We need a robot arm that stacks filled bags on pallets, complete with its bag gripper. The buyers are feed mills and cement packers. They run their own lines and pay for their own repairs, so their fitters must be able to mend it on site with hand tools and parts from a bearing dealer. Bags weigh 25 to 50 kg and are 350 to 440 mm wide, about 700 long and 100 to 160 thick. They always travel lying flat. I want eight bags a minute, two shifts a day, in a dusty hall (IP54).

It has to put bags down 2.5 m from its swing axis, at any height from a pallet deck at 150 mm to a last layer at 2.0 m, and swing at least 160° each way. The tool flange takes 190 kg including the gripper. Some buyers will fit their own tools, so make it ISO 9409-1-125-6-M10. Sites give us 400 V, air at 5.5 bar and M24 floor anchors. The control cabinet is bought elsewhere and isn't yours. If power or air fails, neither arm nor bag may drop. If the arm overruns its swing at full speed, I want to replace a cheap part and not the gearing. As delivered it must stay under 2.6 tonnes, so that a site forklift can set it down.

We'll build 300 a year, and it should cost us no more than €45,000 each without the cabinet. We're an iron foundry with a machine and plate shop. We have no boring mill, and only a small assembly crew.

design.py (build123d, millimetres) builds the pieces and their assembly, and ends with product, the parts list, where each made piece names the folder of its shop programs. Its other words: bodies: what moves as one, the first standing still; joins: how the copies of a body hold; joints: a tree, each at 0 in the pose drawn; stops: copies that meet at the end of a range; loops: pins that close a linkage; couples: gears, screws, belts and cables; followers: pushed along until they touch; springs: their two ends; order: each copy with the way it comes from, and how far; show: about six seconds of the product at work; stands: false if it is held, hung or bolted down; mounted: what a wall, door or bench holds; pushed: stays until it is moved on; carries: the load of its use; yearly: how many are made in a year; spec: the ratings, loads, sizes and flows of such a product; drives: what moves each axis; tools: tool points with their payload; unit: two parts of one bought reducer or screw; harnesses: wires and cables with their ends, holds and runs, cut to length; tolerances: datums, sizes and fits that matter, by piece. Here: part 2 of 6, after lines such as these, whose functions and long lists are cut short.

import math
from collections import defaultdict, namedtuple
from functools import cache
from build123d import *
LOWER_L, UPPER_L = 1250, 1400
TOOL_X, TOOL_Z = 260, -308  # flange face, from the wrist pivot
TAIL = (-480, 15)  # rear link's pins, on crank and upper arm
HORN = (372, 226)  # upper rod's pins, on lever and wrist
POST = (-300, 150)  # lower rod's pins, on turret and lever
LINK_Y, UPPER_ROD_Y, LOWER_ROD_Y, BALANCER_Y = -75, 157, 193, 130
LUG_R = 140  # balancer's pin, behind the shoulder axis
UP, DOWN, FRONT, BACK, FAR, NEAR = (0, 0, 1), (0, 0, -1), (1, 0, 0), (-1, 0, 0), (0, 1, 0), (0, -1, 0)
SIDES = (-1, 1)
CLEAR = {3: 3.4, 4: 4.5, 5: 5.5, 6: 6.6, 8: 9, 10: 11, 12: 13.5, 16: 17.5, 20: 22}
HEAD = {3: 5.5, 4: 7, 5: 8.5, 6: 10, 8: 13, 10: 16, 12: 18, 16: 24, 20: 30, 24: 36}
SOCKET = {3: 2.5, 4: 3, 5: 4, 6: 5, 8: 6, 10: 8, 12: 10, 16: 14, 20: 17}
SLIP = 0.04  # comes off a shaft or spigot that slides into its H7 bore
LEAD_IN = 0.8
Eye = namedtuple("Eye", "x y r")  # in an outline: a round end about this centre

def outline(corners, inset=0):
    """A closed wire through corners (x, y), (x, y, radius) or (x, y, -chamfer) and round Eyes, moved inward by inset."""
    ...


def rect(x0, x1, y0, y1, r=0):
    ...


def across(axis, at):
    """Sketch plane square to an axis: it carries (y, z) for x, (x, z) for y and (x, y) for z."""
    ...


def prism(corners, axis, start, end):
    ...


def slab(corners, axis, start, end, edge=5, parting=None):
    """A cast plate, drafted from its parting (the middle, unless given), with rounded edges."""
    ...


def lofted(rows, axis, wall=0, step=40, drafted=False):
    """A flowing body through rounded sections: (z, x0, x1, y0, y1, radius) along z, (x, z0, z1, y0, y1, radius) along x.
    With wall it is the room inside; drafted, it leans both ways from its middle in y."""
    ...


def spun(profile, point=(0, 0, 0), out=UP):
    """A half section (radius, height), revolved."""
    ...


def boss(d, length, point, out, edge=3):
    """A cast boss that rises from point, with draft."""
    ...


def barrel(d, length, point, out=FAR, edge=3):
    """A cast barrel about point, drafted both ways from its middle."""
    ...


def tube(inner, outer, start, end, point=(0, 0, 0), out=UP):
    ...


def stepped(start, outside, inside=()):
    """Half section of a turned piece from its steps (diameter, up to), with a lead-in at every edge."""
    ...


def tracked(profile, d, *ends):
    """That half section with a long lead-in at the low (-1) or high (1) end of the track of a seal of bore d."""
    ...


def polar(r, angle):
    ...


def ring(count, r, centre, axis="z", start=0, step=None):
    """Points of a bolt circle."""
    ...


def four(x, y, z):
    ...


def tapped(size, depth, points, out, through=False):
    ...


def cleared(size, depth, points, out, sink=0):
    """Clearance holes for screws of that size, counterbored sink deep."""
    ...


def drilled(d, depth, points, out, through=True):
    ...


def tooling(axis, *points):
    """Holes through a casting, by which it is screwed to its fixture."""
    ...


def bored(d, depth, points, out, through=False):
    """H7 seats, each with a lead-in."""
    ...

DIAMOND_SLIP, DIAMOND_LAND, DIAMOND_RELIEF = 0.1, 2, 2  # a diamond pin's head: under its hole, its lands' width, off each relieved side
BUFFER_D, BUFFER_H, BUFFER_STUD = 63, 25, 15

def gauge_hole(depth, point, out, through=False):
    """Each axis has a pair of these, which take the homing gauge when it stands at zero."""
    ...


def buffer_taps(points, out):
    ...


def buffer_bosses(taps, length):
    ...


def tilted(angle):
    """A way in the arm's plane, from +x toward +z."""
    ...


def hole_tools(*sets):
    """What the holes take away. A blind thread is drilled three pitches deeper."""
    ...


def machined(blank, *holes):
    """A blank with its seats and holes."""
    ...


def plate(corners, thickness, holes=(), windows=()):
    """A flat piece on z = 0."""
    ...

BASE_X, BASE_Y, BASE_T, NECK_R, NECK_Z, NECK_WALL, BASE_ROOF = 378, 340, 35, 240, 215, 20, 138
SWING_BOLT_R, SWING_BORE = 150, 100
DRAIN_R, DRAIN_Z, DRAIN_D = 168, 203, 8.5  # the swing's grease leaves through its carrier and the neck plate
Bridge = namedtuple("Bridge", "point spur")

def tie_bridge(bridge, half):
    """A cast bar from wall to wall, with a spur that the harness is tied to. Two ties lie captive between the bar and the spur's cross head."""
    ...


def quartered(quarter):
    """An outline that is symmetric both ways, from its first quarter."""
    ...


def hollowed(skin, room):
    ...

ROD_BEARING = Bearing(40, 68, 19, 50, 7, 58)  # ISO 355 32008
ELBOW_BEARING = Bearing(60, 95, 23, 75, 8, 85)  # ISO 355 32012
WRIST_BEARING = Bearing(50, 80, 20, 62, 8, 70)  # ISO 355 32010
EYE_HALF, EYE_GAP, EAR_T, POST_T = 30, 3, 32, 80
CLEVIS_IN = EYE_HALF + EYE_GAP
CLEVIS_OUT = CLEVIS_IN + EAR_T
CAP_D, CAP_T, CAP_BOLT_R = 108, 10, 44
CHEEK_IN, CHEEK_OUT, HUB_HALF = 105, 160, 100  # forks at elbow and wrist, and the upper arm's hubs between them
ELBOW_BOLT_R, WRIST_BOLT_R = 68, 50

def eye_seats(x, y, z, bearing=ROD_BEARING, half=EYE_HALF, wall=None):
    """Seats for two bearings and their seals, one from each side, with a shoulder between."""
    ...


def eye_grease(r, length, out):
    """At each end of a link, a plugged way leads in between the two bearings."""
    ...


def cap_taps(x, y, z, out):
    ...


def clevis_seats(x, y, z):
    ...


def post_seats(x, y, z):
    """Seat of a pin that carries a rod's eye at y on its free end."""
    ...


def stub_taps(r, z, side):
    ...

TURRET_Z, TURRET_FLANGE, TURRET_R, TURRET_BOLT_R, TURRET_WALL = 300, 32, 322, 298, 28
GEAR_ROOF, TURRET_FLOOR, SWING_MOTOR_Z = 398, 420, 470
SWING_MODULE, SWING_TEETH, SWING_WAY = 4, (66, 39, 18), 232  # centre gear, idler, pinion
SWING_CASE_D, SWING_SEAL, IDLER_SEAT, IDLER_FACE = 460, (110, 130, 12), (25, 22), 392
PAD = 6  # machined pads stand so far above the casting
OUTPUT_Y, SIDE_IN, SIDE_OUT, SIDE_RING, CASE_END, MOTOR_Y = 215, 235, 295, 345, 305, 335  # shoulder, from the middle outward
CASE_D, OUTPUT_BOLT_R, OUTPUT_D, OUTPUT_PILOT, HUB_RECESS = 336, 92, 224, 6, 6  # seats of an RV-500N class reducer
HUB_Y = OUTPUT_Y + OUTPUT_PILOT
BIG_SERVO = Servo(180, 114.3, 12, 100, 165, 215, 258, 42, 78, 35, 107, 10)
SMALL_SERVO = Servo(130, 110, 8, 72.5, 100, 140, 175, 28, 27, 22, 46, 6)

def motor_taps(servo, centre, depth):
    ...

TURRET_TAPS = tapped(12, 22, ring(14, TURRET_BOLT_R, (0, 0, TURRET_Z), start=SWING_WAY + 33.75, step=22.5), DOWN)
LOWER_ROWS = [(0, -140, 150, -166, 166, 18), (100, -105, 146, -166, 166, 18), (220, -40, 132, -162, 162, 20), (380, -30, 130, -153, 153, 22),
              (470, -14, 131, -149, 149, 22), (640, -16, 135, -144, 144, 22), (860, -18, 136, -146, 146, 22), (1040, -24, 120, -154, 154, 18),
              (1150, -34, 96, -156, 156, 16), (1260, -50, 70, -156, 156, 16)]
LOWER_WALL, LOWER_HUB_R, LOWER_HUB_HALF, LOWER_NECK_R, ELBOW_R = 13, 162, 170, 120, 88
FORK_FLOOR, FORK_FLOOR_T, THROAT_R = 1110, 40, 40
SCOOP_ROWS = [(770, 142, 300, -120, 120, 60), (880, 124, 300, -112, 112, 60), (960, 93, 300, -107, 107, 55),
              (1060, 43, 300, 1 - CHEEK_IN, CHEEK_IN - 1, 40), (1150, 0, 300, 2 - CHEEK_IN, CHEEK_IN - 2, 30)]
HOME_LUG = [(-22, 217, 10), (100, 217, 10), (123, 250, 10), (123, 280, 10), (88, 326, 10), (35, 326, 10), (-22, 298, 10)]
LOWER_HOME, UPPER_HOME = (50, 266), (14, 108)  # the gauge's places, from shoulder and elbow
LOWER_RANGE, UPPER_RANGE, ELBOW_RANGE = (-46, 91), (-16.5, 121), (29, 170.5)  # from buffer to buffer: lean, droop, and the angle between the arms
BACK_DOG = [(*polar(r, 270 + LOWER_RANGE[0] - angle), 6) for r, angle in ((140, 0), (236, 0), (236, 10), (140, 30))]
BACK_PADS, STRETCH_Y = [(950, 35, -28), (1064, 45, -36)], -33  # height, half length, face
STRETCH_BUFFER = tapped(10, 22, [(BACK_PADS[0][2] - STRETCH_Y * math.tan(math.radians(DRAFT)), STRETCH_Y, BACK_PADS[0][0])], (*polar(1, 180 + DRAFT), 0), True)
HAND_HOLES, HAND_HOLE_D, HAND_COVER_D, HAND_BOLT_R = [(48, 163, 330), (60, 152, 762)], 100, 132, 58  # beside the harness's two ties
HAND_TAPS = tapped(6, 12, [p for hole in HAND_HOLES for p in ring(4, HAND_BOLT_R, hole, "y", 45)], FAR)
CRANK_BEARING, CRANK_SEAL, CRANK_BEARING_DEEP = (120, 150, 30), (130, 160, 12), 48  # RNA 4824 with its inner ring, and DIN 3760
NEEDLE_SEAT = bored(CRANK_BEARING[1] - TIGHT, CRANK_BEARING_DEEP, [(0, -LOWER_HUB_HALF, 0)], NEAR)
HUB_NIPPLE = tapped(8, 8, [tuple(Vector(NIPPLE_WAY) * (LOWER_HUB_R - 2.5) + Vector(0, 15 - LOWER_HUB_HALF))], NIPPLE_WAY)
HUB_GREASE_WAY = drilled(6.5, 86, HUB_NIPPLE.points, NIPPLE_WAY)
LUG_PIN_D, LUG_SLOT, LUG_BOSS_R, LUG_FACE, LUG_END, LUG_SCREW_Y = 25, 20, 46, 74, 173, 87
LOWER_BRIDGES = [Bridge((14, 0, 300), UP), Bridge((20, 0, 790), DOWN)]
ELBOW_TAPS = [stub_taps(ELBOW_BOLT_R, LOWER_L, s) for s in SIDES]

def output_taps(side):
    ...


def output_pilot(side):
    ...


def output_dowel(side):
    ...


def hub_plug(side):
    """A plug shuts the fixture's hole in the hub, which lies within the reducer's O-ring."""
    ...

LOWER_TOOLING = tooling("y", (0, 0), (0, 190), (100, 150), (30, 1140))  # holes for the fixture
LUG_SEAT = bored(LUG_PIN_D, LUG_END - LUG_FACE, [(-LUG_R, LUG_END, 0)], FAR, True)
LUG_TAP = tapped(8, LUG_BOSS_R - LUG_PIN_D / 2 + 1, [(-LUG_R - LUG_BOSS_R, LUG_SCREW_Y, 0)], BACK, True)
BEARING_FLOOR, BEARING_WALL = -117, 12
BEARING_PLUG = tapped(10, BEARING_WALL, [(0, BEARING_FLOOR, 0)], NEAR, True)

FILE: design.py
LOWER_PIN_HOLES = [LUG_SEAT, output_dowel(1), gauge_hole(16, (LOWER_HOME[0], -HUB_Y - 3, LOWER_HOME[1]), NEAR),
                   gauge_hole(25, (UPPER_HOME[0], -CHEEK_IN - 25, LOWER_L + UPPER_HOME[1]), NEAR, True)]
LOWER_HOLES = [LUG_TAP, LOWER_TOOLING, *ELBOW_TAPS, output_taps(1), output_pilot(1), hub_plug(1), BEARING_PLUG, HAND_TAPS, HUB_NIPPLE, STRETCH_BUFFER,
               NEEDLE_SEAT, bored(*CRANK_SEAL[1:], NEEDLE_SEAT.points, NEAR),
               *(bored(ELBOW_BEARING.seal_bore, CHEEK_OUT - CHEEK_IN, [(0, s * CHEEK_OUT, LOWER_L)], (0, s, 0), True) for s in SIDES)]


@cache
def lower_arm_skin():
    with BuildPart() as part:
        add(lofted(LOWER_ROWS, "z", step=60, drafted=True))
        add(barrel(2 * LOWER_HUB_R, 2 * LOWER_HUB_HALF, (0, 0, 0), edge=10))
        add(slab([Eye(-20, 0, LOWER_HUB_R - 24), Eye(-LUG_R, 0, LUG_BOSS_R)], "y", 0, LOWER_HUB_HALF - 1, 8, parting=0))
        add(slab(BACK_DOG, "y", 0, BALANCER_Y - LUG_SLOT - 1, 3, parting=0))
        add(boss(2 * LOWER_NECK_R, HUB_Y - 160, (0, 160, 0), FAR, 1))
        add(boss(50, LUG_END - 160, (-LUG_R, 160, 0), FAR, 1))
        add(barrel(2 * ELBOW_R, 2 * CHEEK_OUT, (0, 0, LOWER_L)))
        add(slab(HOME_LUG, "y", -HUB_Y - 3, -130, 6, parting=-130))
        x, z = UPPER_HOME
        add(slab(rect(x - 25, x + 25, LOWER_L + 60, LOWER_L + z + 17, 10), "y", -CHEEK_IN - 25, 0, 3, parting=0))
        add([slab([(-12, z - half - 14, 4), (face, z - half, 8), (face, z + half, 8), (-12, z + half + 14, 4)], "y", -135, 135, 0) for z, half, face in BACK_PADS])
        add([boss(HAND_COVER_D + 3, 24, (x, y - 24, z), FAR, 1) for x, y, z in HAND_HOLES])
    return part.part


@cache
def lower_arm_room():
    with BuildPart() as part:
        add(lofted(LOWER_ROWS[1:9], "z", LOWER_WALL, 65))
        split(bisect_by=Plane.XY.offset(FORK_FLOOR - FORK_FLOOR_T), keep=Keep.BOTTOM)
        add(lofted(SCOOP_ROWS, "z", -LOWER_WALL), mode=Mode.SUBTRACT)
        add(slab([Eye(4, 0, 136), (90, 160, 20), (-45, 160, 20)], "y", -145, 62, 12))
        add(slab([(-80, 106, 20), (-80, -48, 40), (-54, -118, 20), (58, -128, 60), (134, -48, 80), (128, 70, 60), (60, 134, 20), (-35, 134, 20)], "y", 30, 157, 10))
        add(boss(204, LOWER_HUB_HALF + BEARING_FLOOR + BEARING_WALL, (0, -LOWER_HUB_HALF, 0), FAR, 12), mode=Mode.SUBTRACT)
        # the harness enters by the slot round the hub, and leaves by the throat under the elbow
        add(prism(rect(-48, 48, -200, 85, 40), "x", 20, 200))
        add([prism(rect(-104, 84, -240, -45, 30), "x", -50, 200), prism(rect(-104, 48, -240, -45, 30), "x", -240, -50)])
        add([tube(0, HAND_HOLE_D, -45, 5, hole, FAR) for hole in HAND_HOLES])
        add([prism([(4, -46, THROAT_R), (96, -46, 20), (96, 46, 20), (4, 46, THROAT_R)], "z", 820, 1200), prism(rect(-44, 44, 930, 1050, 20), "x", 60, 130)])
        # the fork, scooped out in front for the folded upper arm
        add(lofted(SCOOP_ROWS, "z"))
        add(prism(rect(-CHEEK_IN, CHEEK_IN, FORK_FLOOR, 1400, 25), "x", -120, 160))
        add(prism([(-220, -200), (-50, -200), (-98, -50, 40), (-98, 200), (-220, 200)], "y", BALANCER_Y - LUG_SLOT, BALANCER_Y + LUG_SLOT))
        add(prism([(-45, -80), (48, -80), (48, -26, 6), (LUG_FACE, -26, 6), (LUG_FACE, 26, 6), (-45, 26, 20)], "x", -200, 22 - LUG_R))  # way of the balancer's pin
        add(tube(0, 136, 50, OUTPUT_Y - 18, out=FAR))
        add(tube(0, 70, OUTPUT_Y - HUB_RECESS, HUB_Y + 10, out=FAR))
        add(tube(0, CRANK_BEARING[1] - 8, -BEARING_FLOOR, LOWER_HUB_HALF + 30, out=NEAR))
        for bridge in LOWER_BRIDGES:
            add(tie_bridge(bridge, 150), mode=Mode.SUBTRACT)
    return part.part


def make_lower_arm():
    return machined(hollowed(lower_arm_skin(), lower_arm_room()), *LOWER_HOLES, *LOWER_PIN_HOLES, HUB_GREASE_WAY)


def make_hand_cover():
    return machined(tube(0, HAND_COVER_D, 0, ARM_COVER_T), cleared(6, ARM_COVER_T, ring(4, HAND_BOLT_R, (0, 0, ARM_COVER_T), start=45), UP))


# ---------------------------------------------------------------- upper arm, about the elbow, along x
ARM_HALF, UPPER_WALL, ARM_COVER_T = 80, 10, 3
UPPER_ROWS = [(-480, -42, 72, -137, -13, 10), (-390, -18, 140, -134, -4, 12), (-290, 10, 206, -104, 44, 14), (-200, 20, 238, -82, 77, 16),
              *((x, z0, z1, -ARM_HALF, ARM_HALF, 16) for x, z0, z1 in [(-120, 6, 246), (0, -62, 247), (130, -50, 243), (240, -13, 234), (390, -14, 218),
                                                                       (750, -24, 177), (1100, -42, 138), (1280, -58, 108), (1400, -58, 58)])]
LONG_COVER = [(385, 4, 35), (1050, -24, 35), (1050, 112, 35), (385, 186, 35)]
LONG_SCREWS = [(402, 75), (420, 20), (420, 164), (575, 11), (575, 149), (725, 5), (725, 132), (875, -1), (875, 116), (1015, -5), (1015, 98), (1034, 46)]
HATCH = [(62, 40, 25), (218, 40, 25), (218, 184, 25), (62, 184, 25)]
HATCH_SCREWS = [(76, 72), (202, 56), (202, 168), (78, 168)]
ELBOW_PLATEAU = [(-190, 204, 12), (-178, 42, 25), (68, 16, 40), (182, 10, 20), (208, 41, 20), (187, 204, 12)]
TOP_PADS = [(264, 250), (763, 194)]  # seats for the user's equipment
UPPER_BRIDGES = [Bridge((295, 0, 130), BACK), Bridge((1020, 0, 2), BACK)]
COVER_FACE = ARM_HALF + PAD
COVER_TAPS = tapped(6, PAD + UPPER_WALL + 1, [(x, -COVER_FACE, z) for x, z in LONG_SCREWS + HATCH_SCREWS], NEAR, True)
UPPER_TOOLING = tooling("y", (140, 110), (500, 60), (980, 50))
FOLD_BUFFER = buffer_taps([(368, 38, -41)], tilted(259))  # meets the lower arm when the arms are folded
UPPER_GAUGE = gauge_hole(14, (UPPER_HOME[0], -HUB_HALF + 1, UPPER_HOME[1]), NEAR)
UPPER_HOLES = [UPPER_TOOLING, COVER_TAPS, FOLD_BUFFER, *clevis_seats(TAIL[0], LINK_Y, TAIL[1]),
               tapped(8, 12, [(x, s * 46, z) for x, z in TOP_PADS for s in SIDES], UP),
               *eye_seats(0, 0, 0, ELBOW_BEARING, HUB_HALF, 50), *eye_seats(UPPER_L, 0, 0, WRIST_BEARING, HUB_HALF, 50)]


def back_line(below):
    """A line under the upper arm's back, from wrist to elbow."""
    return [(1350, 97 - below), *((x, z1 - below, 200) for x, _, z1, *_ in UPPER_ROWS[-3:5:-1]), (-150, 248 - below)]


@cache
def upper_arm_skin():
    with BuildPart() as part:
        add(lofted(UPPER_ROWS, "x", step=60, drafted=True))
        add([barrel(160, 2 * HUB_HALF, (0, 0, 0)), barrel(132, 2 * HUB_HALF, (UPPER_L, 0, 0)), barrel(128, 2 * CLEVIS_OUT, (TAIL[0], LINK_Y, TAIL[1])),
             *(slab(cover, "y", -COVER_FACE, COVER_FACE, 0) for cover in (LONG_COVER, HATCH)),
             slab([Eye(-170, 204, 11), Eye(190, 204, 11)], "y", -COVER_FACE - 3, COVER_FACE + 3, 5)])
        add([slab(ELBOW_PLATEAU, "y", 1.5 - COVER_FACE, COVER_FACE - 1.5, 3), slab(rect(-15, 51, 60, 134, 8), "y", 1 - HUB_HALF, -70, 3, parting=-70)])
        add(slab([(132, -30, 3), (150, -45, 4), (198, -45, 6), (214, -12, 3)], "y", 4 - ARM_HALF, -52, 2))
    return part.part


@cache
def upper_arm_casting():
    with BuildPart() as furrow:
        add(prism([Eye(-100, 0, 20), Eye(1290, 0, 20)], "z", 50, 300))
        add(prism([(-150, 0), (1350, 0), *back_line(16)], "y", -30, 30), mode=Mode.SUBTRACT)
    with BuildPart() as part:
        add(upper_arm_skin())
        add(furrow.part, mode=Mode.SUBTRACT)
        add([slab(rect(x - 20, x + 20, -62, 62, 10), "z", z - 24, z, 2) for x, z in TOP_PADS])
        add(upper_arm_room(), mode=Mode.SUBTRACT)
        add([*buffer_bosses(FOLD_BUFFER, 42), boss(BUFFER_D + 7, 28, (-308.5, STRETCH_Y, 30.3), tilted(450 - ELBOW_RANGE[1]), 2)])
    return part.part


@cache
def upper_arm_room():
    with BuildPart() as part:
        belly = [(x, z0 + UPPER_WALL + 2, 30) for x, z0, *_ in UPPER_ROWS[3:]]
        back = [(x, z1 - UPPER_WALL, 30) for x, _, z1, *_ in UPPER_ROWS[:2:-1]]
        add(slab(belly + back, "y", UPPER_WALL - ARM_HALF, ARM_HALF - UPPER_WALL, 8))
        add(lofted([(-368, 2, 140, -117, -9, 10), (-290, 22, 193, -92, 32, 10), (-180, 36, 222, -66, 62, 10)], "x"))
        # the wall follows the groove in the back, and the hubs reach inward
        add(prism([(-150, 300), (1350, 300), *back_line(16 + UPPER_WALL)], "y", -30, 30), mode=Mode.SUBTRACT)
        for x, d in ((0, 140), (UPPER_L, 124)):
            for s in SIDES:
                add(tube(0, d, HUB_HALF - 44, HUB_HALF, (x, 0, 0), (0, s, 0)), mode=Mode.SUBTRACT)
        # mouths for the harness at elbow and wrist, windows, and the tail's clevis
        add(prism(rect(-150, 230, -50, 50, 40), "z", -100, 60))
        add(prism(rect(UPPER_L - 68, UPPER_L + 120, -50, 50, 45), "z", -80, 130))
        for cover in (LONG_COVER, HATCH):
            extrude(across("y", -60) * Face(outline(cover, 28 if cover is LONG_COVER else 24)), 40)
        add(prism([(-560, -80), (-345, -80), (-385, 30, 30), (-450, 170), (-560, 170)], "y", LINK_Y - CLEVIS_IN, LINK_Y + CLEVIS_IN))
        add(tube(0, 124, CLEVIS_OUT, CLEVIS_OUT + 20, (TAIL[0], LINK_Y, TAIL[1]), FAR))
        for bridge in UPPER_BRIDGES:
            add(tie_bridge(bridge, ARM_HALF), mode=Mode.SUBTRACT)
    return part.part


def make_upper_arm():
    return machined(upper_arm_casting(), *UPPER_HOLES, UPPER_GAUGE)


def make_arm_cover():
    return plate(LONG_COVER, ARM_COVER_T, [cleared(6, ARM_COVER_T, [(*p, ARM_COVER_T) for p in LONG_SCREWS], UP)])


def make_elbow_hatch():
    return plate(HATCH, ARM_COVER_T, [cleared(6, ARM_COVER_T, [(*p, ARM_COVER_T) for p in HATCH_SCREWS], UP)])


# ---------------------------------------------------------------- crank, rear link, lever and rods
CRANK_HUB_R, CRANK_HUB_T = 160, 47
CRANK_ROWS = [(-490, -88, 70, -137, -13, 8), (-410, -86, 52, -138, -13, 8), (-325, -100, 22, -160, -16, 12), (-260, -112, 44, -200, -70, 12),
              (-195, -124, 78, -219, -165, 12), (-150, -132, 100, -219.5, -175, 10), (-40, -148, 142, -218, -179, 10)]
CRANK_RIB = [(-152, -24, 8), (-205, 48, 12), (-275, 20, 12), (-275, -106, 12), (-130, -178, 120), (-24, -196, 12), (-14, -120, 8)]  # round the arm's hub
CRANK_HOLLOW = [(-360, -150, -50, -108, -46, 18), (-325, -150, -12, -130, -46, 24), (-290, -150, 0, -158, -74, 24), (-260, -150, 8, -178, -120, 22),
                (-224, -150, 14, -188, -156, 14)]  # from below
JOURNAL_END = CRANK_BEARING_DEEP - LOWER_HUB_HALF
SEAL_RING_L = 20
SEAL_RING = stepped(0, [(CRANK_SEAL[0] - SLIP, SEAL_RING_L)], [(CRANK_BEARING[0], SEAL_RING_L)])
JOURNALS = [(CRANK_SEAL[0] - 2, JOURNAL_END - CRANK_BEARING[2] - SEAL_RING_L), (CRANK_BEARING[0] + 0.03, JOURNAL_END)]  # (diameter, up to y)
CRANK_TOOLING = tooling("y", (0, 0), (-260, -85), (-470, -68))
CRANK_HOLES = [CRANK_TOOLING, output_taps(-1), output_pilot(-1), hub_plug(-1), *clevis_seats(TAIL[0], LINK_Y, TAIL[1])]


@cache
def crank_casting():
    with BuildPart() as part:
        add(slab(CRANK_RIB, "y", 4 - HUB_Y, -115, 5))
        add(tube(0, 2 * LOWER_HUB_R + 12, CRANK_HUB_T - HUB_Y - 2, 0, out=FAR), mode=Mode.SUBTRACT)
        add(lofted(CRANK_ROWS, "x", step=20))
        add(barrel(2 * CRANK_HUB_R, CRANK_HUB_T, (0, CRANK_HUB_T / 2 - HUB_Y, 0)))
        add(spun(stepped(-OUTPUT_Y, JOURNALS), out=FAR))
        add(boss(76, 50, (0, JOURNAL_END, 0), NEAR, 12), mode=Mode.SUBTRACT)
        add(slab([Eye(*TAIL, 63), (-522, -78, 10), (-480, -92, 10), (-400, -80, 10), (-335, 22, 10)], "y", LINK_Y - CLEVIS_OUT, LINK_Y + CLEVIS_OUT, 4))
        add(prism([(-600, -120), (-430, -120), (-405, -48, 30), (-318, 34), (-318, 130), (-600, 130)], "y", LINK_Y - CLEVIS_IN, LINK_Y + CLEVIS_IN),
            mode=Mode.SUBTRACT)
        add(lofted(CRANK_HOLLOW, "x", step=20), mode=Mode.SUBTRACT)
        add(tube(0, 70, OUTPUT_Y - HUB_RECESS, HUB_Y, out=NEAR), mode=Mode.SUBTRACT)
    return part.part


def make_crank():
    return machined(crank_casting(), *CRANK_HOLES, output_dowel(-1))


def make_crank_seal_ring():
    """The hardened track of the crank's seal."""
    return spun(SEAL_RING)


def make_crank_inner_ring():
    """Its chamfer of 20 degrees leads it through the seal and into the needles."""
    bore, track, width = CRANK_BEARING[0] / 2, CRANK_SEAL[0] / 2, CRANK_BEARING[2]
    return spun([(bore, 0), (track - 4 * math.tan(math.radians(20)), 0), (track, 4), (track, width), (bore, width, -LEAD_IN)])


LINK_BACK, LINK_FRONT, LINK_HALF = -252, -74, 20
LINK_HOLES = [*eye_seats(0, 0, 0), *eye_seats(0, 0, LOWER_L)]
LINK_TOOLING = tooling("y", (-110, 150), (-110, LOWER_L - 150))  # holes for the fixture
LOWER_ROD_TOOLING = tooling("y", (0, 90), (0, LOWER_L - 90))
UPPER_ROD_TOOLING = tooling("y", (160, 34), (UPPER_L - 160, 34))  # holes for the fixture
LINK_GREASE, LOWER_ROD_GREASE, UPPER_ROD_GREASE = eye_grease(55, LOWER_L, UP), eye_grease(48, LOWER_L, UP), eye_grease(52, UPPER_L, FRONT)
LINK_SLING = drilled(48, 2 * LINK_HALF, [(-164, LINK_HALF, 1018)], FAR)


def pocket(corners, mouth, floor):
    """A cast pocket along y, drafted from its mouth."""
    return slab(corners, "y", min(mouth, floor), max(mouth, floor), 4, parting=mouth)


@cache
def rear_link_casting():
    """Bowed, to pass the shoulder when the arm is stretched out."""
    with BuildPart() as part:
        add(slab([Eye(0, 0, 52), (LINK_FRONT, 280, 500), (LINK_FRONT, LOWER_L - 300, 500), Eye(0, LOWER_L, 52),
                  (-100, LOWER_L - 45, 100), (LINK_BACK, LOWER_L - 250, 300), (LINK_BACK, 260, 250), (-90, 25, 100)], "y", -LINK_HALF, LINK_HALF, 6))
        for z in (0, LOWER_L):
            add(barrel(110, 2 * EYE_HALF, (0, 0, z)))
        add(boss(30, 5, (LINK_BACK + 24, 2 - LINK_HALF, LOWER_L / 2), NEAR, 2))
        add(pocket(rect(LINK_BACK + 28, LINK_FRONT - 28, 290, 940, 40), LINK_HALF + 1, 2), mode=Mode.SUBTRACT)
    return part.part


def make_rear_link():
    return machined(rear_link_casting(), *LINK_HOLES, *LINK_GREASE, LINK_SLING, LINK_TOOLING)


@cache
def lower_rod_casting():
    with BuildPart() as part:
        add(slab([Eye(0, 0, 44), (20, 110, 200), (20, LOWER_L - 110, 200), Eye(0, LOWER_L, 44), (-20, LOWER_L - 110, 200), (-20, 110, 200)], "y", -16, 16, 8))
        for z in (0, LOWER_L):
            add(barrel(96, 2 * EYE_HALF, (0, 0, z)))
    return part.part


def make_lower_rod():
    return machined(lower_rod_casting(), *LINK_HOLES, *LOWER_ROD_GREASE, LOWER_ROD_TOOLING)


UPPER_ROD_HOLES = [*eye_seats(0, 0, 0), *eye_seats(UPPER_L, 0, 0)]


@cache
def upper_rod_casting():
    """An I section whose back runs straight into both eyes."""
    with BuildPart() as part:
        add(slab([Eye(0, 0, 52), (130, -4, 150), (UPPER_L - 130, -4, 150), Eye(UPPER_L, 0, 52), (UPPER_L - 120, 72, 300), (120, 72, 300)], "y", -27, 27, 4))
        for x in (0, UPPER_L):
            add(barrel(92, 2 * EYE_HALF, (x, 0, 0), edge=1))
        for s in SIDES:
            add(pocket(rect(135, UPPER_L - 135, 9, 59, 14), s * 28, s * 6), mode=Mode.SUBTRACT)
        add(barrel(30, 40, (310, 0, 52)))
    return part.part


def make_upper_rod():
    return machined(upper_rod_casting(), *UPPER_ROD_HOLES, *UPPER_ROD_GREASE, UPPER_ROD_TOOLING)


LEVER_Y, LEVER_HALF, LEVER_WEB_Y = 230, 40, 246
LEVER_BACK_Y = 268  # both rods pull beside the plate and bend it, so its far side is solid
LEVER_TOOLING = tooling("y", (-205, 130), (100, 50), (280, 160), (40, 200))  # holes for the fixture
LEVER_EYEBOLT = tapped(8, 15, [(44, LEVER_WEB_Y, 264)], tilted(98))
LEVER_PLUG_R = 82
LEVER_PLUG = tapped(10, 15, [(0, LEVER_Y, -LEVER_PLUG_R)], DOWN)  # its way leads in between the hub's two bearings
LEVER_GREASE_WAY = drilled(CLEAR[6], LEVER_PLUG_R + 1 - ELBOW_BEARING.shoulder / 2, LEVER_PLUG.points, DOWN)
LEVER_HOLES = [LEVER_TOOLING, LEVER_EYEBOLT, LEVER_GREASE_WAY, LEVER_PLUG, *eye_seats(0, LEVER_Y, 0, ELBOW_BEARING, LEVER_HALF),
               *post_seats(HORN[0], UPPER_ROD_Y, HORN[1]), *post_seats(POST[0], LOWER_ROD_Y, POST[1])]


@cache
def lever_casting():
    """A ribbed triangle on the elbow axis; its top flange widens into a hood over the upper rod's eye."""
    with BuildPart() as part:
        lip, web = UPPER_ROD_Y - CLEVIS_IN - 12, LEVER_WEB_Y - 10
        add(prism([(-60, 236), (-60, 246), (330, 292, 100), (362, 292), (362, 282), (330, 282, 90)], "y", lip, web))
        add(prism([(-60, web), (280, lip, 100), (362, lip), (362, web)], "z", 200, 300), mode=Mode.INTERSECT)
        add(prism([(296, 263), (440, 263, 4), (440, 272, 4), (362, 292), (330, 284), (296, 284)], "y", lip, lip + 10))
        add(prism([(0, 283), (0, 263), (165, 114), (165, 268)], "y", -5, 5).moved(Pos(305, lip + 5) * Rot(0, 0, 132)))
        add(slab([Eye(0, 0, 78), (300, 126, 200), (HORN[0] + 78, HORN[1] - 72, 60), (HORN[0] + 92, HORN[1] + 94, 40), Eye(*POST, 64)],
                 "y", LEVER_WEB_Y - 17, LEVER_BACK_Y, parting=LEVER_WEB_Y))
        for (x, z), d, near in (((0, 0), 140, LEVER_Y - LEVER_HALF), (HORN, 128, UPPER_ROD_Y + CLEVIS_IN), (POST, 114, LOWER_ROD_Y + CLEVIS_IN)):
            add(boss(d, LEVER_WEB_Y - near, (x, LEVER_WEB_Y, z), NEAR, 2))
            add(boss(d, near + POST_T - LEVER_WEB_Y, (x, LEVER_WEB_Y, z), FAR, 2))
        add([boss(24, 12, Vector(h.points[0]) - Vector(h.out) * 12, h.out, 1) for h in (LEVER_EYEBOLT, LEVER_PLUG)])
        for field in ([(-225, 196, 12), (-225, 72, 12), (-96, 2, 12), (-12, 98, 12), (-12, 222, 12)],
                      [(8, 224, 12), (8, 96, 12), (88, 20, 12), (166, 70, 12), (262, 254, 12)], [(186, 68, 8), (296, 146, 12), (282, 244, 8)]):
            add(pocket(field, LEVER_WEB_Y - 18, LEVER_WEB_Y - 6), mode=Mode.SUBTRACT)
    return part.part


def make_lever():
    return machined(lever_casting(), *LEVER_HOLES)


# ---------------------------------------------------------------- wrist housing, about its pivot
WRIST_DECK, WRIST_ROOF, WRIST_FOOT, WRIST_EAR_R, HORN_R = -80, -103, -195, 70, 62
TOOL_MODULE, TOOL_TEETH = 2, (84, 28)  # centre gear, pinion
TOOL_MOTOR_Y = -TOOL_MODULE * sum(TOOL_TEETH) / 2
TOOL_CASE_D, TOOL_BOLT_R, TOOL_SEAL = 190, 117, (85, 100, 9)
TOOL_SEAL_DEEP, SWIVEL_PILOT, SWIVEL_FOOT_D = 14, 4, 20  # over the seal, its seat centres the swivel
WRIST_ROWS = [(-190, 70, 405, -168, 160, 95), (-150, 40, 424, -184, 178, 95), (-85, 20, 430, -190, 186, 90), (-30, 20, 432, -190, 188, 80),
              (20, 20, 442, -190, 200, 60), (120, 20, 442, -190, 214, 40), (215, 20, 438, -190, 218, 30)]
HORN_GUSSET, HORN_GUSSET_T = [(205, 100), (290, 172, 120), (316, 236), (410, 160), (410, 120), (220, 95)], 20
WRIST_BRIDGE = Bridge((166, 20, -60), BACK)
WRIST_TAPS = [stub_taps(WRIST_BOLT_R, 0, s) for s in SIDES]
TOOL_CASE_TAPS = tapped(8, 18, ring(8, TOOL_BOLT_R, (TOOL_X, 0, WRIST_FOOT), start=22.5), DOWN)
TOOL_MOTOR_TAPS = motor_taps(SMALL_SERVO, (TOOL_X, TOOL_MOTOR_Y, WRIST_DECK), 16)
OUTLET_TAPS = tapped(6, 10, [(385, y, WRIST_DECK) for y in (0, 80)], UP)
SWIVEL_TAPS = tapped(6, 11, ring(2, 64, (TOOL_X, 0, WRIST_DECK)), UP)
WRIST_PAD_X = 447
WRIST_PAD_TAPS = tapped(6, 10, [(WRIST_PAD_X, 155, z) for z in (115, 149)], FRONT)
WRIST_GAUGE = gauge_hole(12, (100, 0, -172), BACK)
WRIST_TOOLING = tooling("y", (5, -95), (28, -130), (75, -125))  # holes for the fixture
TOOL_GREASE = tapped(10, WRIST_DECK - WRIST_ROOF, ring(3, 74, (TOOL_X, 0, WRIST_DECK), start=-20, step=110), UP, True)  # inlet, outlet and vent
WRIST_HOLES = [WRIST_TOOLING, TOOL_GREASE, *WRIST_TAPS, TOOL_CASE_TAPS, TOOL_MOTOR_TAPS, OUTLET_TAPS, SWIVEL_TAPS, WRIST_PAD_TAPS,
               cap_taps(HORN[0], UPPER_ROD_Y - CLEVIS_OUT, HORN[1], NEAR),
               bored(ROD_BEARING.seal_bore, 2 * CLEVIS_OUT, [(HORN[0], UPPER_ROD_Y + CLEVIS_OUT, HORN[1])], FAR, True),
               *(bored(WRIST_BEARING.seal_bore, CHEEK_OUT - CHEEK_IN, [(0, s * CHEEK_OUT, 0)], (0, s, 0), True) for s in SIDES),
               bored(TOOL_CASE_D, 20, [(TOOL_X, 0, WRIST_FOOT)], DOWN, True), bored(TOOL_SEAL[1], TOOL_SEAL_DEEP, [(TOOL_X, 0, WRIST_DECK)], UP),
               bored(SMALL_SERVO.spigot, 6, [(TOOL_X, TOOL_MOTOR_Y, WRIST_DECK)], UP)]

@cache
def wrist_casting():
    with BuildPart() as part:
        # a bowl whose far and front walls sweep up to the horn
        add(lofted(WRIST_ROWS, "z", step=25))
        add(lofted([(WRIST_DECK, -80, 414, -300, 170, 70), (-30, -80, 416, -300, 172, 64), (20, -80, 426, -300, 184, 44),
                    (120, -80, 426, -300, 198, 24), (230, -80, 422, -300, 202, 14)], "z", step=25), mode=Mode.SUBTRACT)
        add(prism([(-10, 50), (130, 52, 120), (335, 196), (335, 260), (-10, 260)], "y", 0, 260), mode=Mode.SUBTRACT)
        add(prism([(-260, WRIST_DECK + 4), (-158, WRIST_DECK + 4, 20), (-118, 22, 40), (-15, 84, 80), (70, 196, 20), (100, 204), (100, 260), (-260, 260)],
                  "x", 300, 480), mode=Mode.SUBTRACT)
        add(slab([Eye(*HORN, HORN_R), (290, 150, 10), (430, 140, 10)], "y", UPPER_ROD_Y - CLEVIS_OUT, UPPER_ROD_Y + CLEVIS_OUT))
        add(prism([(200, 100), (336, 100), (336, 164, 5), Eye(*HORN, 56), (520, 290), (200, 340)], "y", UPPER_ROD_Y - CLEVIS_IN, UPPER_ROD_Y + CLEVIS_IN),
            mode=Mode.SUBTRACT)
        # ears, and room for the upper arm's tip between them
        add(slab([Eye(0, 0, WRIST_EAR_R - 3), (-12, -125, 30), (70, -180, 10), (150, -90, 10), (78, -70, 40)], "y", 14 - CHEEK_OUT, CHEEK_OUT - 14))
        add(barrel(2 * WRIST_EAR_R, 2 * CHEEK_OUT, (0, 0, 0)))
        add(prism([(-120, -150), (-10, -135), (40, WRIST_DECK, 20), (170, WRIST_DECK), (170, 120), (-120, 120)], "y", -CHEEK_IN, CHEEK_IN), mode=Mode.SUBTRACT)
        add(slab([(30, 132, 6), (70, 132, 20), (190, 186, 3), (110, 186, 20), (30, 157, 6)], "z", -20, 56, 2))
        add(prism([(-40, -210), (100, -210), (100, -98, 10), (46, -98, 10), (-4, -152, 10), (-40, -160)], "y", -116, 116), mode=Mode.SUBTRACT)
        add(tube(0, 2 * WRIST_EAR_R + 16, CHEEK_OUT, 240, out=FAR), mode=Mode.SUBTRACT)
        add(boss(262, 15, (TOOL_X, 0, WRIST_FOOT + 15), DOWN, 1))
        # a pad for the user's bracket, the far wall's rim, the near ear's rib, and a relief under the motor's plug
        add(slab(rect(121, 199, 100, 168, 8), "x", 428, WRIST_PAD_X, 2, parting=428))
        add(slab([(136, 46, 3), (136, 62, 3), (296, 170, 3), (296, 154, 3)], "y", 180, 204, 2))
        add(barrel(14, 112, (89, -166, -125), tuple(Vector(44, 21, -105).normalized()), 5))
        add(prism(rect(364, 380, -114, -70, 6), "y", -200, -178), mode=Mode.SUBTRACT)
        # a gusset leads the upper rod's pull from the horn's far ear into the rim, whose lip runs out on it
        ear = UPPER_ROD_Y + CLEVIS_IN
        add(prism(HORN_GUSSET, "y", ear, ear + HORN_GUSSET_T))
        add(prism([(230, 170), (230, 179), (296, ear), (300, ear), (300, 170)], "z", 100, 210), mode=Mode.SUBTRACT)
        x, y, z = WRIST_BRIDGE.point
        add([*tie_bridge(WRIST_BRIDGE, 36), *(boss(22, z + 11 - WRIST_DECK, (x, y + s * 36, WRIST_DECK - 1), UP, -1) for s in SIDES)])
        # gear room
        r = TOOL_CASE_D / 2
        add(spun([(0, WRIST_FOOT), (r - 3, WRIST_FOOT), (r - 3, WRIST_FOOT + 20), (r + 6, WRIST_FOOT + 20), (r + 6, -164, 4), (150, -164, 10), (150, WRIST_ROOF, 10),
                  (TOOL_SEAL[0] / 2 + 2, WRIST_ROOF), (TOOL_SEAL[0] / 2 + 2, WRIST_DECK), (0, WRIST_DECK)], (TOOL_X, 0, 0)), mode=Mode.SUBTRACT)
        add(slab([(114, -150, 20), (150, -168, 40), (408, -168, 80), (408, 162, 80), (150, 162, 40), (114, 146, 20)], "z", -148, WRIST_ROOF - 1, 6), mode=Mode.SUBTRACT)
        add(tube(0, 70, WRIST_ROOF - 1, WRIST_DECK, (TOOL_X, TOOL_MOTOR_Y, 0)), mode=Mode.SUBTRACT)
    return part.part


def make_wrist_housing():
    return machined(wrist_casting(), *WRIST_HOLES, WRIST_GAUGE)


# ---------------------------------------------------------------- standard parts
@cache
def screw(size, length, head="ISO4762"):
    """Socket cap screw (ISO4762), button head (ISO7380), hexagon bolt (ISO4017) or set screw (ISO4026)."""
    high = {"ISO4762": size, "ISO7380": 0.55 * size, "ISO4017": 0.625 * size, "ISO4026": 0}[head]
    crown = {"ISO4762": [(HEAD[size] / 2, 0), (HEAD[size] / 2, high, size / 10)], "ISO7380": [(0.875 * size, 0), (0.875 * size, 0.1 * size), (0.5 * size, high)]}
    with BuildPart() as part:
        add(spun([(0, -length), (size / 2 - 0.5, -length), (size / 2, 0.5 - length), (size / 2, 0), *crown.get(head, []), (0, high)]))
        with BuildSketch(Plane.XY.offset(high)):
            RegularPolygon({"ISO4017": HEAD[size], "ISO4762": SOCKET[size]}.get(head, size / 2) / 2, 6, major_radius=False)
        if head == "ISO4017":
            extrude(amount=-high)
        else:
            extrude(amount=-0.4 * size, mode=Mode.SUBTRACT)
    return part.part


def nut(size, flats, high):
    with BuildPart() as part:
        with BuildSketch():
            RegularPolygon(flats / 2, 6, major_radius=False)
            Circle(size / 2, mode=Mode.SUBTRACT)
        extrude(amount=high)
    return part.part


def dowel(d, length, proud):
    """ISO 8734 m6; it stands so far out of its seat."""
    return spun(stepped(proud - length, [(d + 0.015, proud)]))


@cache
def diamond_pin(d, length, proud):
    """Its shank is pressed in. Its head bears on two lands only, and leaves room along x for the error in its distance from a dowel or spigot."""
    r = (d - DIAMOND_SLIP) / 2
    relief = prism([(DIAMOND_LAND / 2, r), (d / 2 - DIAMOND_RELIEF, 0), (DIAMOND_LAND / 2, -r), (d, -r), (d, r)], "z", 0, proud)
    with BuildPart() as part:
        add(spun(stepped(proud - length, [(d + 0.015, 0), (2 * r, proud)])))
        add([relief, relief.rotate(Axis.Z, 180)], mode=Mode.SUBTRACT)
    return part.part


def buffer():
    """A polyurethane block on a steel plate with a stud."""
    return spun([(0, -BUFFER_STUD), (5, -BUFFER_STUD), (5, 0), (BUFFER_D / 2, 0), (BUFFER_D / 2, BUFFER_H, 8), (0, BUFFER_H)])


def grease_nipple():
    """DIN 71412 A, M8."""
    with BuildPart() as part:
        add([nut(4, 9, 3), spun([(0, -5), (4, -5), (4, 3), (2.2, 5), (2.2, 6.5), (3.25, 8, 1), (2, 10.5), (0, 10.5)])])
    return part.part


def bearing_cup(b):
    """Outer ring of a tapered roller bearing; its thick side stands on z = 0, against the shoulder."""
    return spun([(b.shoulder / 2 - 1, 0), (b.outside / 2, 0), (b.outside / 2, b.width), (b.outside / 2 - 2.5, b.width)])


def bearing_cone(b):
    """Inner ring with its rollers."""
    return spun([(b.bore / 2, 0.5), (b.shoulder / 2 - 1, 0.5), (b.outside / 2 - 2.55, b.width), (b.bore / 2, b.width)])


def lip_seal(bore, outside, width):
    """DIN 3760 A; its open side is on z = 0."""
    a, b = bore / 2, outside / 2 + 0.1
    return spun([(a, 1), (a + 1.5, 1), (a + 2.5, width - 2), (b - 2, width - 2), (b - 2, 0), (b, 0), (b, width), (b - 2, width),
                 (b - 2.5, width - 0.6), (a + 1, width - 0.6), (a, 2.5)])


def purging_seal(b):
    """The seal of a pivot's bearing. Its lip looks outward: it keeps dust out and lets spent grease pass."""
    return Pos(0, 0, b.seal_width) * Rot(180, 0, 0) * lip_seal(b.seal_bore, b.outside, b.seal_width)


CORD, GROOVE_W, GROOVE_DEPTH = 3, 4, 2.4  # squeezed by 20%, groove filled to 74%
MOTOR_RING, FACE_RING, CASE_RING, TOOL_RING, NECK_RING, TURRET_RING = 116, 212, 282, 95, 360, 480
SHIM_T, SEALING_CAP_T = 0.5, 8


def o_ring(d):
    with BuildPart() as part:
        Torus((d + CORD) / 2, CORD / 2)
    return part.part


def groove(d, face, way=UP):
    return tube(d - 1, d - 1 + 2 * GROOVE_W, 0, GROOVE_DEPTH, (0, 0, face), way)


def shim(b):
    """DIN 988; its thickness is picked to preload the bearings between two stubs."""
    return tube(b.bore + 0.1, b.seal_bore - 0.1, 0, SHIM_T)


def sealing_cap(b):
    """Keeps a bearing's grease out of the hollow arm."""
    r = b.shoulder / 2 + 0.1
    return spun([(0, 0), (r, 0, 1), (r, SEALING_CAP_T), (r - 2, SEALING_CAP_T), (r - 2, 2), (0, 2)])


# ---------------------------------------------------------------- pins and stub shafts, about the middle of the eye
PIN_SEAT, PIN_JOURNAL = ROD_BEARING.seal_bore - SLIP, ROD_BEARING.bore
CONE_FACE = EYE_HALF - ROD_BEARING.seal_width
CAP_SPIGOT, PIN_SPIGOT_D, STUB_SPIGOT_D = 5, 26, 40  # they centre the caps, on which a seal runs
CLEVIS_PIN_END, POST_PIN_END, BUSH_WEB, PIN_CAP_FACE = -44, -CONE_FACE - CAP_SPIGOT, (-52, -46), -38


def pin_profile(end, face):
    spigot = [(PIN_SPIGOT_D - SLIP, 1 - CONE_FACE)] if end == POST_PIN_END else []
    return tracked(stepped(end, [*spigot, (PIN_JOURNAL, CONE_FACE), (PIN_SEAT, face), (CAP_D, face + CAP_T)]), ROD_BEARING.seal_bore, -1)


def pin_holes(end, face):
    return [cleared(6, CAP_T, ring(4, CAP_BOLT_R, (0, 0, face + CAP_T), start=45), UP, 3), tapped(12, 28, [(0, 0, end)], DOWN)]


CLEVIS_PIN, POST_PIN = (CLEVIS_PIN_END, CLEVIS_OUT), (POST_PIN_END, CLEVIS_IN + POST_T)
PIN_BUSH = tracked(stepped(-CLEVIS_OUT, [(PIN_SEAT, -CONE_FACE)], [(24, BUSH_WEB[0]), (CLEAR[12], BUSH_WEB[1]), (PIN_JOURNAL + SLIP, -CONE_FACE)]),
                   ROD_BEARING.seal_bore, 1)
PIN_CAP = tracked(stepped(PIN_CAP_FACE, [(70, -EYE_HALF - 2), (PIN_SEAT, -CONE_FACE)], [(CLEAR[12], POST_PIN_END - 1), (PIN_SPIGOT_D, -CONE_FACE)]),
                  ROD_BEARING.seal_bore, 1)
STUB_T = 12


def stub_steps(b, bolt_r):
    shoulder = HUB_HALF - b.seal_width
    return shoulder - b.width, [(b.bore, shoulder + SHIM_T), (b.seal_bore - SLIP, CHEEK_OUT), (2 * bolt_r + 24, CHEEK_OUT + STUB_T)]


def stub_profile(b, bolt_r, beyond):
    start, steps = stub_steps(b, bolt_r)
    return tracked(stepped(start, steps + beyond), b.seal_bore, -1)


def stub_holes(bolt_r):
    return cleared(8, STUB_T, ring(6, bolt_r, (0, 0, CHEEK_OUT + STUB_T)), UP, 3)


def stub_grease(profile, side_at=None):
    """A plug in the stub's cap, or in its side, and the way from there to the room behind its bearing."""
    start, end, r = profile[0][1], profile[-2][1], ELBOW_BEARING.seal_bore / 2
    plug = tapped(10, 15, [(0, -r, side_at)], NEAR) if side_at else tapped(10, 15, [(0, 0, end)], UP)
    d, top = (GREASE_WAY_D, side_at + 8) if side_at else (DRAIN_D, end - 30)
    return [drilled(d, top - start, [(0, 0, start)], DOWN, False), drilled(DRAIN_D, r, plug.points, plug.out), plug]


GREASE_WAY_D = 12
LEVER_CONES = [LEVER_Y + s * (LEVER_HALF - ELBOW_BEARING.seal_width) for s in SIDES]
ELBOW_STUB = stub_profile(ELBOW_BEARING, ELBOW_BOLT_R, [(110, CHEEK_OUT + 24)])
WRIST_STUB = stub_profile(WRIST_BEARING, WRIST_BOLT_R, [(76, CHEEK_OUT + 26)])
LEVER_STUB = tracked(stub_profile(ELBOW_BEARING, ELBOW_BOLT_R, [(ELBOW_BEARING.seal_bore - SLIP, LEVER_CONES[0]), (ELBOW_BEARING.bore, LEVER_CONES[1] - 1),
                                                                (STUB_SPIGOT_D - SLIP, LEVER_CONES[1] + CAP_SPIGOT)]), ELBOW_BEARING.seal_bore, 1)
ELBOW_GREASE, WRIST_GREASE, LEVER_STUB_GREASE = stub_grease(ELBOW_STUB), stub_grease(WRIST_STUB), stub_grease(LEVER_STUB, CHEEK_OUT + STUB_T + 9)
LEVER_STUB_HOLES = [stub_holes(ELBOW_BOLT_R), tapped(12, 28, [(0, 0, LEVER_CONES[1] + CAP_SPIGOT)], UP)]
LEVER_CAP_T = 16
LEVER_CAP = tracked(stepped(0, [(ELBOW_BEARING.seal_bore - SLIP, 10), (104, LEVER_CAP_T)], [(STUB_SPIGOT_D, CAP_SPIGOT + 1), (CLEAR[12], LEVER_CAP_T)]),
                    ELBOW_BEARING.seal_bore, -1)


def make_clevis_pin():
    return machined(spun(pin_profile(*CLEVIS_PIN)), *pin_holes(*CLEVIS_PIN))


def make_post_pin():
    return machined(spun(pin_profile(*POST_PIN)), *pin_holes(*POST_PIN))


def make_pin_bush():
    """Carries the pin's end in the far ear; its screw clamps both cones to their spacer."""
    return spun(PIN_BUSH)


def spacer_profile(b, half):
    """Between two cones; it is faced to the length that preloads them."""
    end = half - b.seal_width - b.width + 0.5
    return stepped(-end, [(b.bore + 10, end)], [(b.bore + 0.2, end)])


PIVOT_SPACER, LEVER_SPACER = spacer_profile(ROD_BEARING, EYE_HALF), spacer_profile(ELBOW_BEARING, LEVER_HALF)


def make_pivot_spacer():
    return spun(PIVOT_SPACER)


def make_lever_spacer():
    return spun(LEVER_SPACER)


def make_pin_cap():
    return spun(PIN_CAP)


def make_elbow_stub():
    return machined(spun(ELBOW_STUB), stub_holes(ELBOW_BOLT_R), *ELBOW_GREASE)


def make_lever_stub():
    return machined(spun(LEVER_STUB), *LEVER_STUB_HOLES, *LEVER_STUB_GREASE)


def make_lever_cap():
    return spun(LEVER_CAP)


def make_wrist_stub():
    return machined(spun(WRIST_STUB), stub_holes(WRIST_BOLT_R), *WRIST_GREASE)


# ---------------------------------------------------------------- servo motors: the flange's face is z = 0, the shaft points up
MOTOR_FLANGE, COVER_HALF, COVER_LUGS = 16, 98, (-62, -150)


def socket_x(m):
    return m.square / 2 + 14


def motor_sockets(m):
    """Mouths of the power and the encoder socket."""
    return (socket_x(m), 0, 30 - m.body), (62, 0, 20 - m.encoder)


MOTOR_LUG_TAPS = [tapped(6, 10, [(0, s * COVER_HALF, z) for z in COVER_LUGS], (0, s, 0)) for s in SIDES]


def motor_case(m):
    half, bolt = m.square / 2, m.bolt_r / math.sqrt(2)
    with BuildPart() as part:
        add(prism(rect(-half, half, -half, half, 14), "z", -MOTOR_FLANGE, 0))
        notch = bolt - HEAD[m.bolt] / 2 - 2
        add(prism(quartered([(half - 2, notch, 5), (notch, notch, 9), (notch, half - 2, 5)]), "z", -m.body, -MOTOR_FLANGE))
        add(spun(stepped(-1, [(m.spigot - SLIP / 2, 4)])))
        add([boss(9, 5, p, DOWN, 1) for p in four(notch - 6, half - 8, -m.body)])  # heads of its tie bolts
        add(tube(0, 40 if m is BIG_SERVO else 30, half - 4, socket_x(m), (0, 0, motor_sockets(m)[0][2]), FRONT))
        if m is BIG_SERVO:
            add([tube(0, 22, -COVER_HALF, COVER_HALF, (0, 0, z), FAR) for z in COVER_LUGS])
            add(hole_tools(*MOTOR_LUG_TAPS), mode=Mode.SUBTRACT)
        add([tube(0, m.square - 24, 18 - m.body, -22), tube(0, m.collar + 30, -m.body, -4), tube(0, m.collar + 1, -4, 4)], mode=Mode.SUBTRACT)
        add([groove(MOTOR_RING, 0, DOWN), *hole_tools(motor_holes(m))], mode=Mode.SUBTRACT)
    return part.part


def motor_holes(m):
    return cleared(m.bolt, MOTOR_FLANGE, ring(4, m.bolt_r, (0, 0, -MOTOR_FLANGE), start=45), DOWN)


def motor_stator(m):
    a, b = m.square * 0.25 + 0.5, m.square / 2 - 12
    return spun([(a, 36 - m.body), (a + 3, 22 - m.body, 4), (b - 6, 22 - m.body, 4), (b, 36 - m.body), (b, -40), (b - 6, -26, 4), (a + 3, -26, 4), (a, -40)])


def motor_bearing(m):
    return spun(rect(m.collar / 2 + 0.02, m.collar / 2 + 15, 0, 16, 1))


def shaft_tap(m):
    return tapped(8, 18, [(0, 0, m.shaft_l)], UP)


def motor_rotor(m):
    """Shaft with its magnets and its DIN 6885 key."""
    with BuildPart() as part:
        add(spun(stepped(12 - m.encoder, [(12, -m.brake), (m.collar, 36 - m.body), (m.square / 2, -40), (m.collar, m.collar_l), (m.shaft - 0.02, m.shaft_l)])))
        add(prism(rect(0, m.shaft / 2 + 2.5, 0.02 - m.key / 2, m.key / 2 - 0.02), "z", m.collar_l + 1, m.shaft_l - 2))
        add(hole_tools(shaft_tap(m)), mode=Mode.SUBTRACT)
    return part.part


def motor_brake(m):
    r = m.square / 2 - 6
    return spun([(m.collar / 2 + 0.5, -m.body), (r, -m.body), (r, 8 - m.brake), (r - 4, 6 - m.brake), (r - 4, -m.brake, 3), (m.collar / 2 + 0.5, -m.brake)])


def motor_encoder(m):
    with BuildPart() as part:
        add(spun([(6.5, -m.brake), (50, -m.brake), (50, -m.brake - 6), (46, -m.brake - 7), (42, -m.encoder, 5), (0, -m.encoder),
                  (0, 10 - m.encoder), (6.5, 10 - m.encoder)]))
        x, _, z = motor_sockets(m)[1]
        add(tube(0, 22, 30, x, (0, 0, z), FRONT))
    return part.part


SHAFT_WASHER_T = 4
SHAFT_WASHER = stepped(0, [(46, SHAFT_WASHER_T)], [(CLEAR[8], SHAFT_WASHER_T)])
SMALL_WASHER = stepped(0, [(31, SHAFT_WASHER_T)], [(CLEAR[8], SHAFT_WASHER_T)])


def make_shaft_washer():
    return spun(SHAFT_WASHER)


def make_small_washer():
    return spun(SMALL_WASHER)


# ---------------------------------------------------------------- spur gears
Gear = namedtuple("Gear", "module teeth width bore key holes")
BACKLASH = 0.02  # of the module, ground off each gear's teeth
SWING_GEAR_Z, TOOL_GEAR_Z = SWING_MOTOR_Z - BIG_SERVO.shaft_l - 1, WRIST_DECK - SMALL_SERVO.shaft_l - 1
IDLER_BEARING = (25, 47, 12)  # 6005
SWING_GEAR = Gear(SWING_MODULE, SWING_TEETH[0], 30, [(160, 4), (116, 22), (156, 30)], 0, [cleared(6, 18, ring(10, 69, (0, 0, 22)), UP)])
IDLER_BORE = IDLER_BEARING[1] - 0.03  # N7
SWING_IDLER = Gear(SWING_MODULE, SWING_TEETH[1], 30, [(IDLER_BORE, 12), (42, 18), (IDLER_BORE, 30)], 0, [])
SWING_PINION = Gear(SWING_MODULE, SWING_TEETH[2], 30, [(BIG_SERVO.shaft, 30)], BIG_SERVO.key, [])
TOOL_GEAR = Gear(TOOL_MODULE, TOOL_TEETH[0], 20, [(118, 3), (88, 14), (116, 20)], 0, [cleared(5, 11, ring(6, 52, (0, 0, 14)), UP)])
TOOL_PINION = Gear(TOOL_MODULE, TOOL_TEETH[1], 20, [(SMALL_SERVO.shaft, 20)], SMALL_SERVO.key, [])
KEYWAY = 3.3  # DIN 6885


def gear_blank(g):
    return stepped(0, [(g.module * (g.teeth + 2), g.width)], g.bore)


def tooth_gaps(g):
    """The gaps between involute teeth of 20 degrees; a tooth stands on +x."""
    pitch = g.module * g.teeth / 2
    base, root, tip = pitch * math.cos(math.radians(20)), pitch - 1.25 * g.module, pitch + 1.2 * g.module

    def involute(r):
        angle = math.acos(min(base / r, 1))
        return math.tan(angle) - angle

    def flank(r, side):
        half = (math.pi / 2 + BACKLASH) * g.module / (2 * pitch) + involute(r) - involute(pitch) - 0.15 * max(base - r, 0) / r
        return Vector(polar(r, 180 / g.teeth + side * math.degrees(half)))

    low = max(base, root + 0.3 * g.module)
    radii = [low + (tip - low) * k / 4 for k in range(5)]
    lines = [(flank(low, s), flank(root, s)) for s in SIDES] + [(flank(r, -1), flank(r, 1)) for r in (root, tip)]
    gap = Face(Wire([Edge.make_spline([flank(r, s) for r in radii]) for s in SIDES] + [Edge.make_line(*line) for line in lines]))
    gap = gap.fillet_2d(0.3 * g.module, gap.vertices().sort_by_distance((0, 0, 0))[:2])
    return [gap.rotate(Axis.Z, 360 * k / g.teeth) for k in range(g.teeth)]


def gear(g):
    with BuildPart() as part:
        add(spun(gear_blank(g)))
        if g.holes:
            add(hole_tools(*g.holes), mode=Mode.SUBTRACT)
        if g.key:
            add(prism(rect(0, g.bore[0][0] / 2 + KEYWAY, -g.key / 2, g.key / 2), "z", 0, g.width), mode=Mode.SUBTRACT)
        extrude(tooth_gaps(g), g.width, dir=UP, mode=Mode.SUBTRACT)
    return part.part


def meshed(driver_phase, driver_teeth, teeth, way):
    """How far a gear is turned to mesh with one that lies behind it, seen along way."""
    return way + 180 + 180 / teeth + (way - driver_phase) * driver_teeth / teeth


def make_swing_gear():
    return gear(SWING_GEAR)


def make_swing_idler():
    return gear(SWING_IDLER)


def make_swing_pinion():
    return gear(SWING_PINION)


def make_tool_gear():
    return gear(TOOL_GEAR)


def make_tool_pinion():
    return gear(TOOL_PINION)


IDLER_TOP, IDLER_HEAD = SWING_IDLER.width + IDLER_SEAT[1], 4
IDLER_SHAFT = stepped(-IDLER_HEAD, [(31, 0), (IDLER_BEARING[0] - 0.01, IDLER_TOP)], [(CLEAR[8], IDLER_TOP)])


def make_idler_shaft():
    return spun(IDLER_SHAFT)


# ---------------------------------------------------------------- cycloidal reducers, bought
# Swing: on the base's neck, z = 0. The carrier stands still and the case turns.
SWING_CARRIER_H, SWING_FLANGE_T = 120, 27
SWING_FLANGE = (TURRET_Z - NECK_Z - SWING_FLANGE_T, TURRET_Z - NECK_Z)
SWING_CARRIER_HOLES = cleared(16, SWING_CARRIER_H, ring(12, SWING_BOLT_R, (0, 0, SWING_CARRIER_H), start=15), UP, 18)
SWING_CASE_HOLES = cleared(12, SWING_FLANGE_T, [(x, y, SWING_FLANGE[0]) for x, y, _ in TURRET_TAPS.points], DOWN)
SWING_INPUT_TOP = SWING_GEAR_Z - NECK_Z + SWING_GEAR.bore[0][1]
SWING_INPUT_TAPS = tapped(6, 14, [(x, y, SWING_INPUT_TOP) for x, y, _ in SWING_GEAR.holes[0].points], UP)
Race = namedtuple("Race", "r rows ball")  # the gap between two rings of a reducer, and the bearings in it
SWING_REDUCER, ARM_REDUCER, TOOL_REDUCER = Race(196, (28, 100), 24), Race(128, (26, 66), 20), Race(81, (-44, 38), 10)
SWING_INPUT, TOOL_INPUT = Race(80, (58, 104), 16), Race(59, (12, 42), 9)


def reducer_bearing(race):
    return spun(rect(race.r - race.ball / 2, race.r + race.ball / 2, -race.ball / 2, race.ball / 2, race.ball / 3))
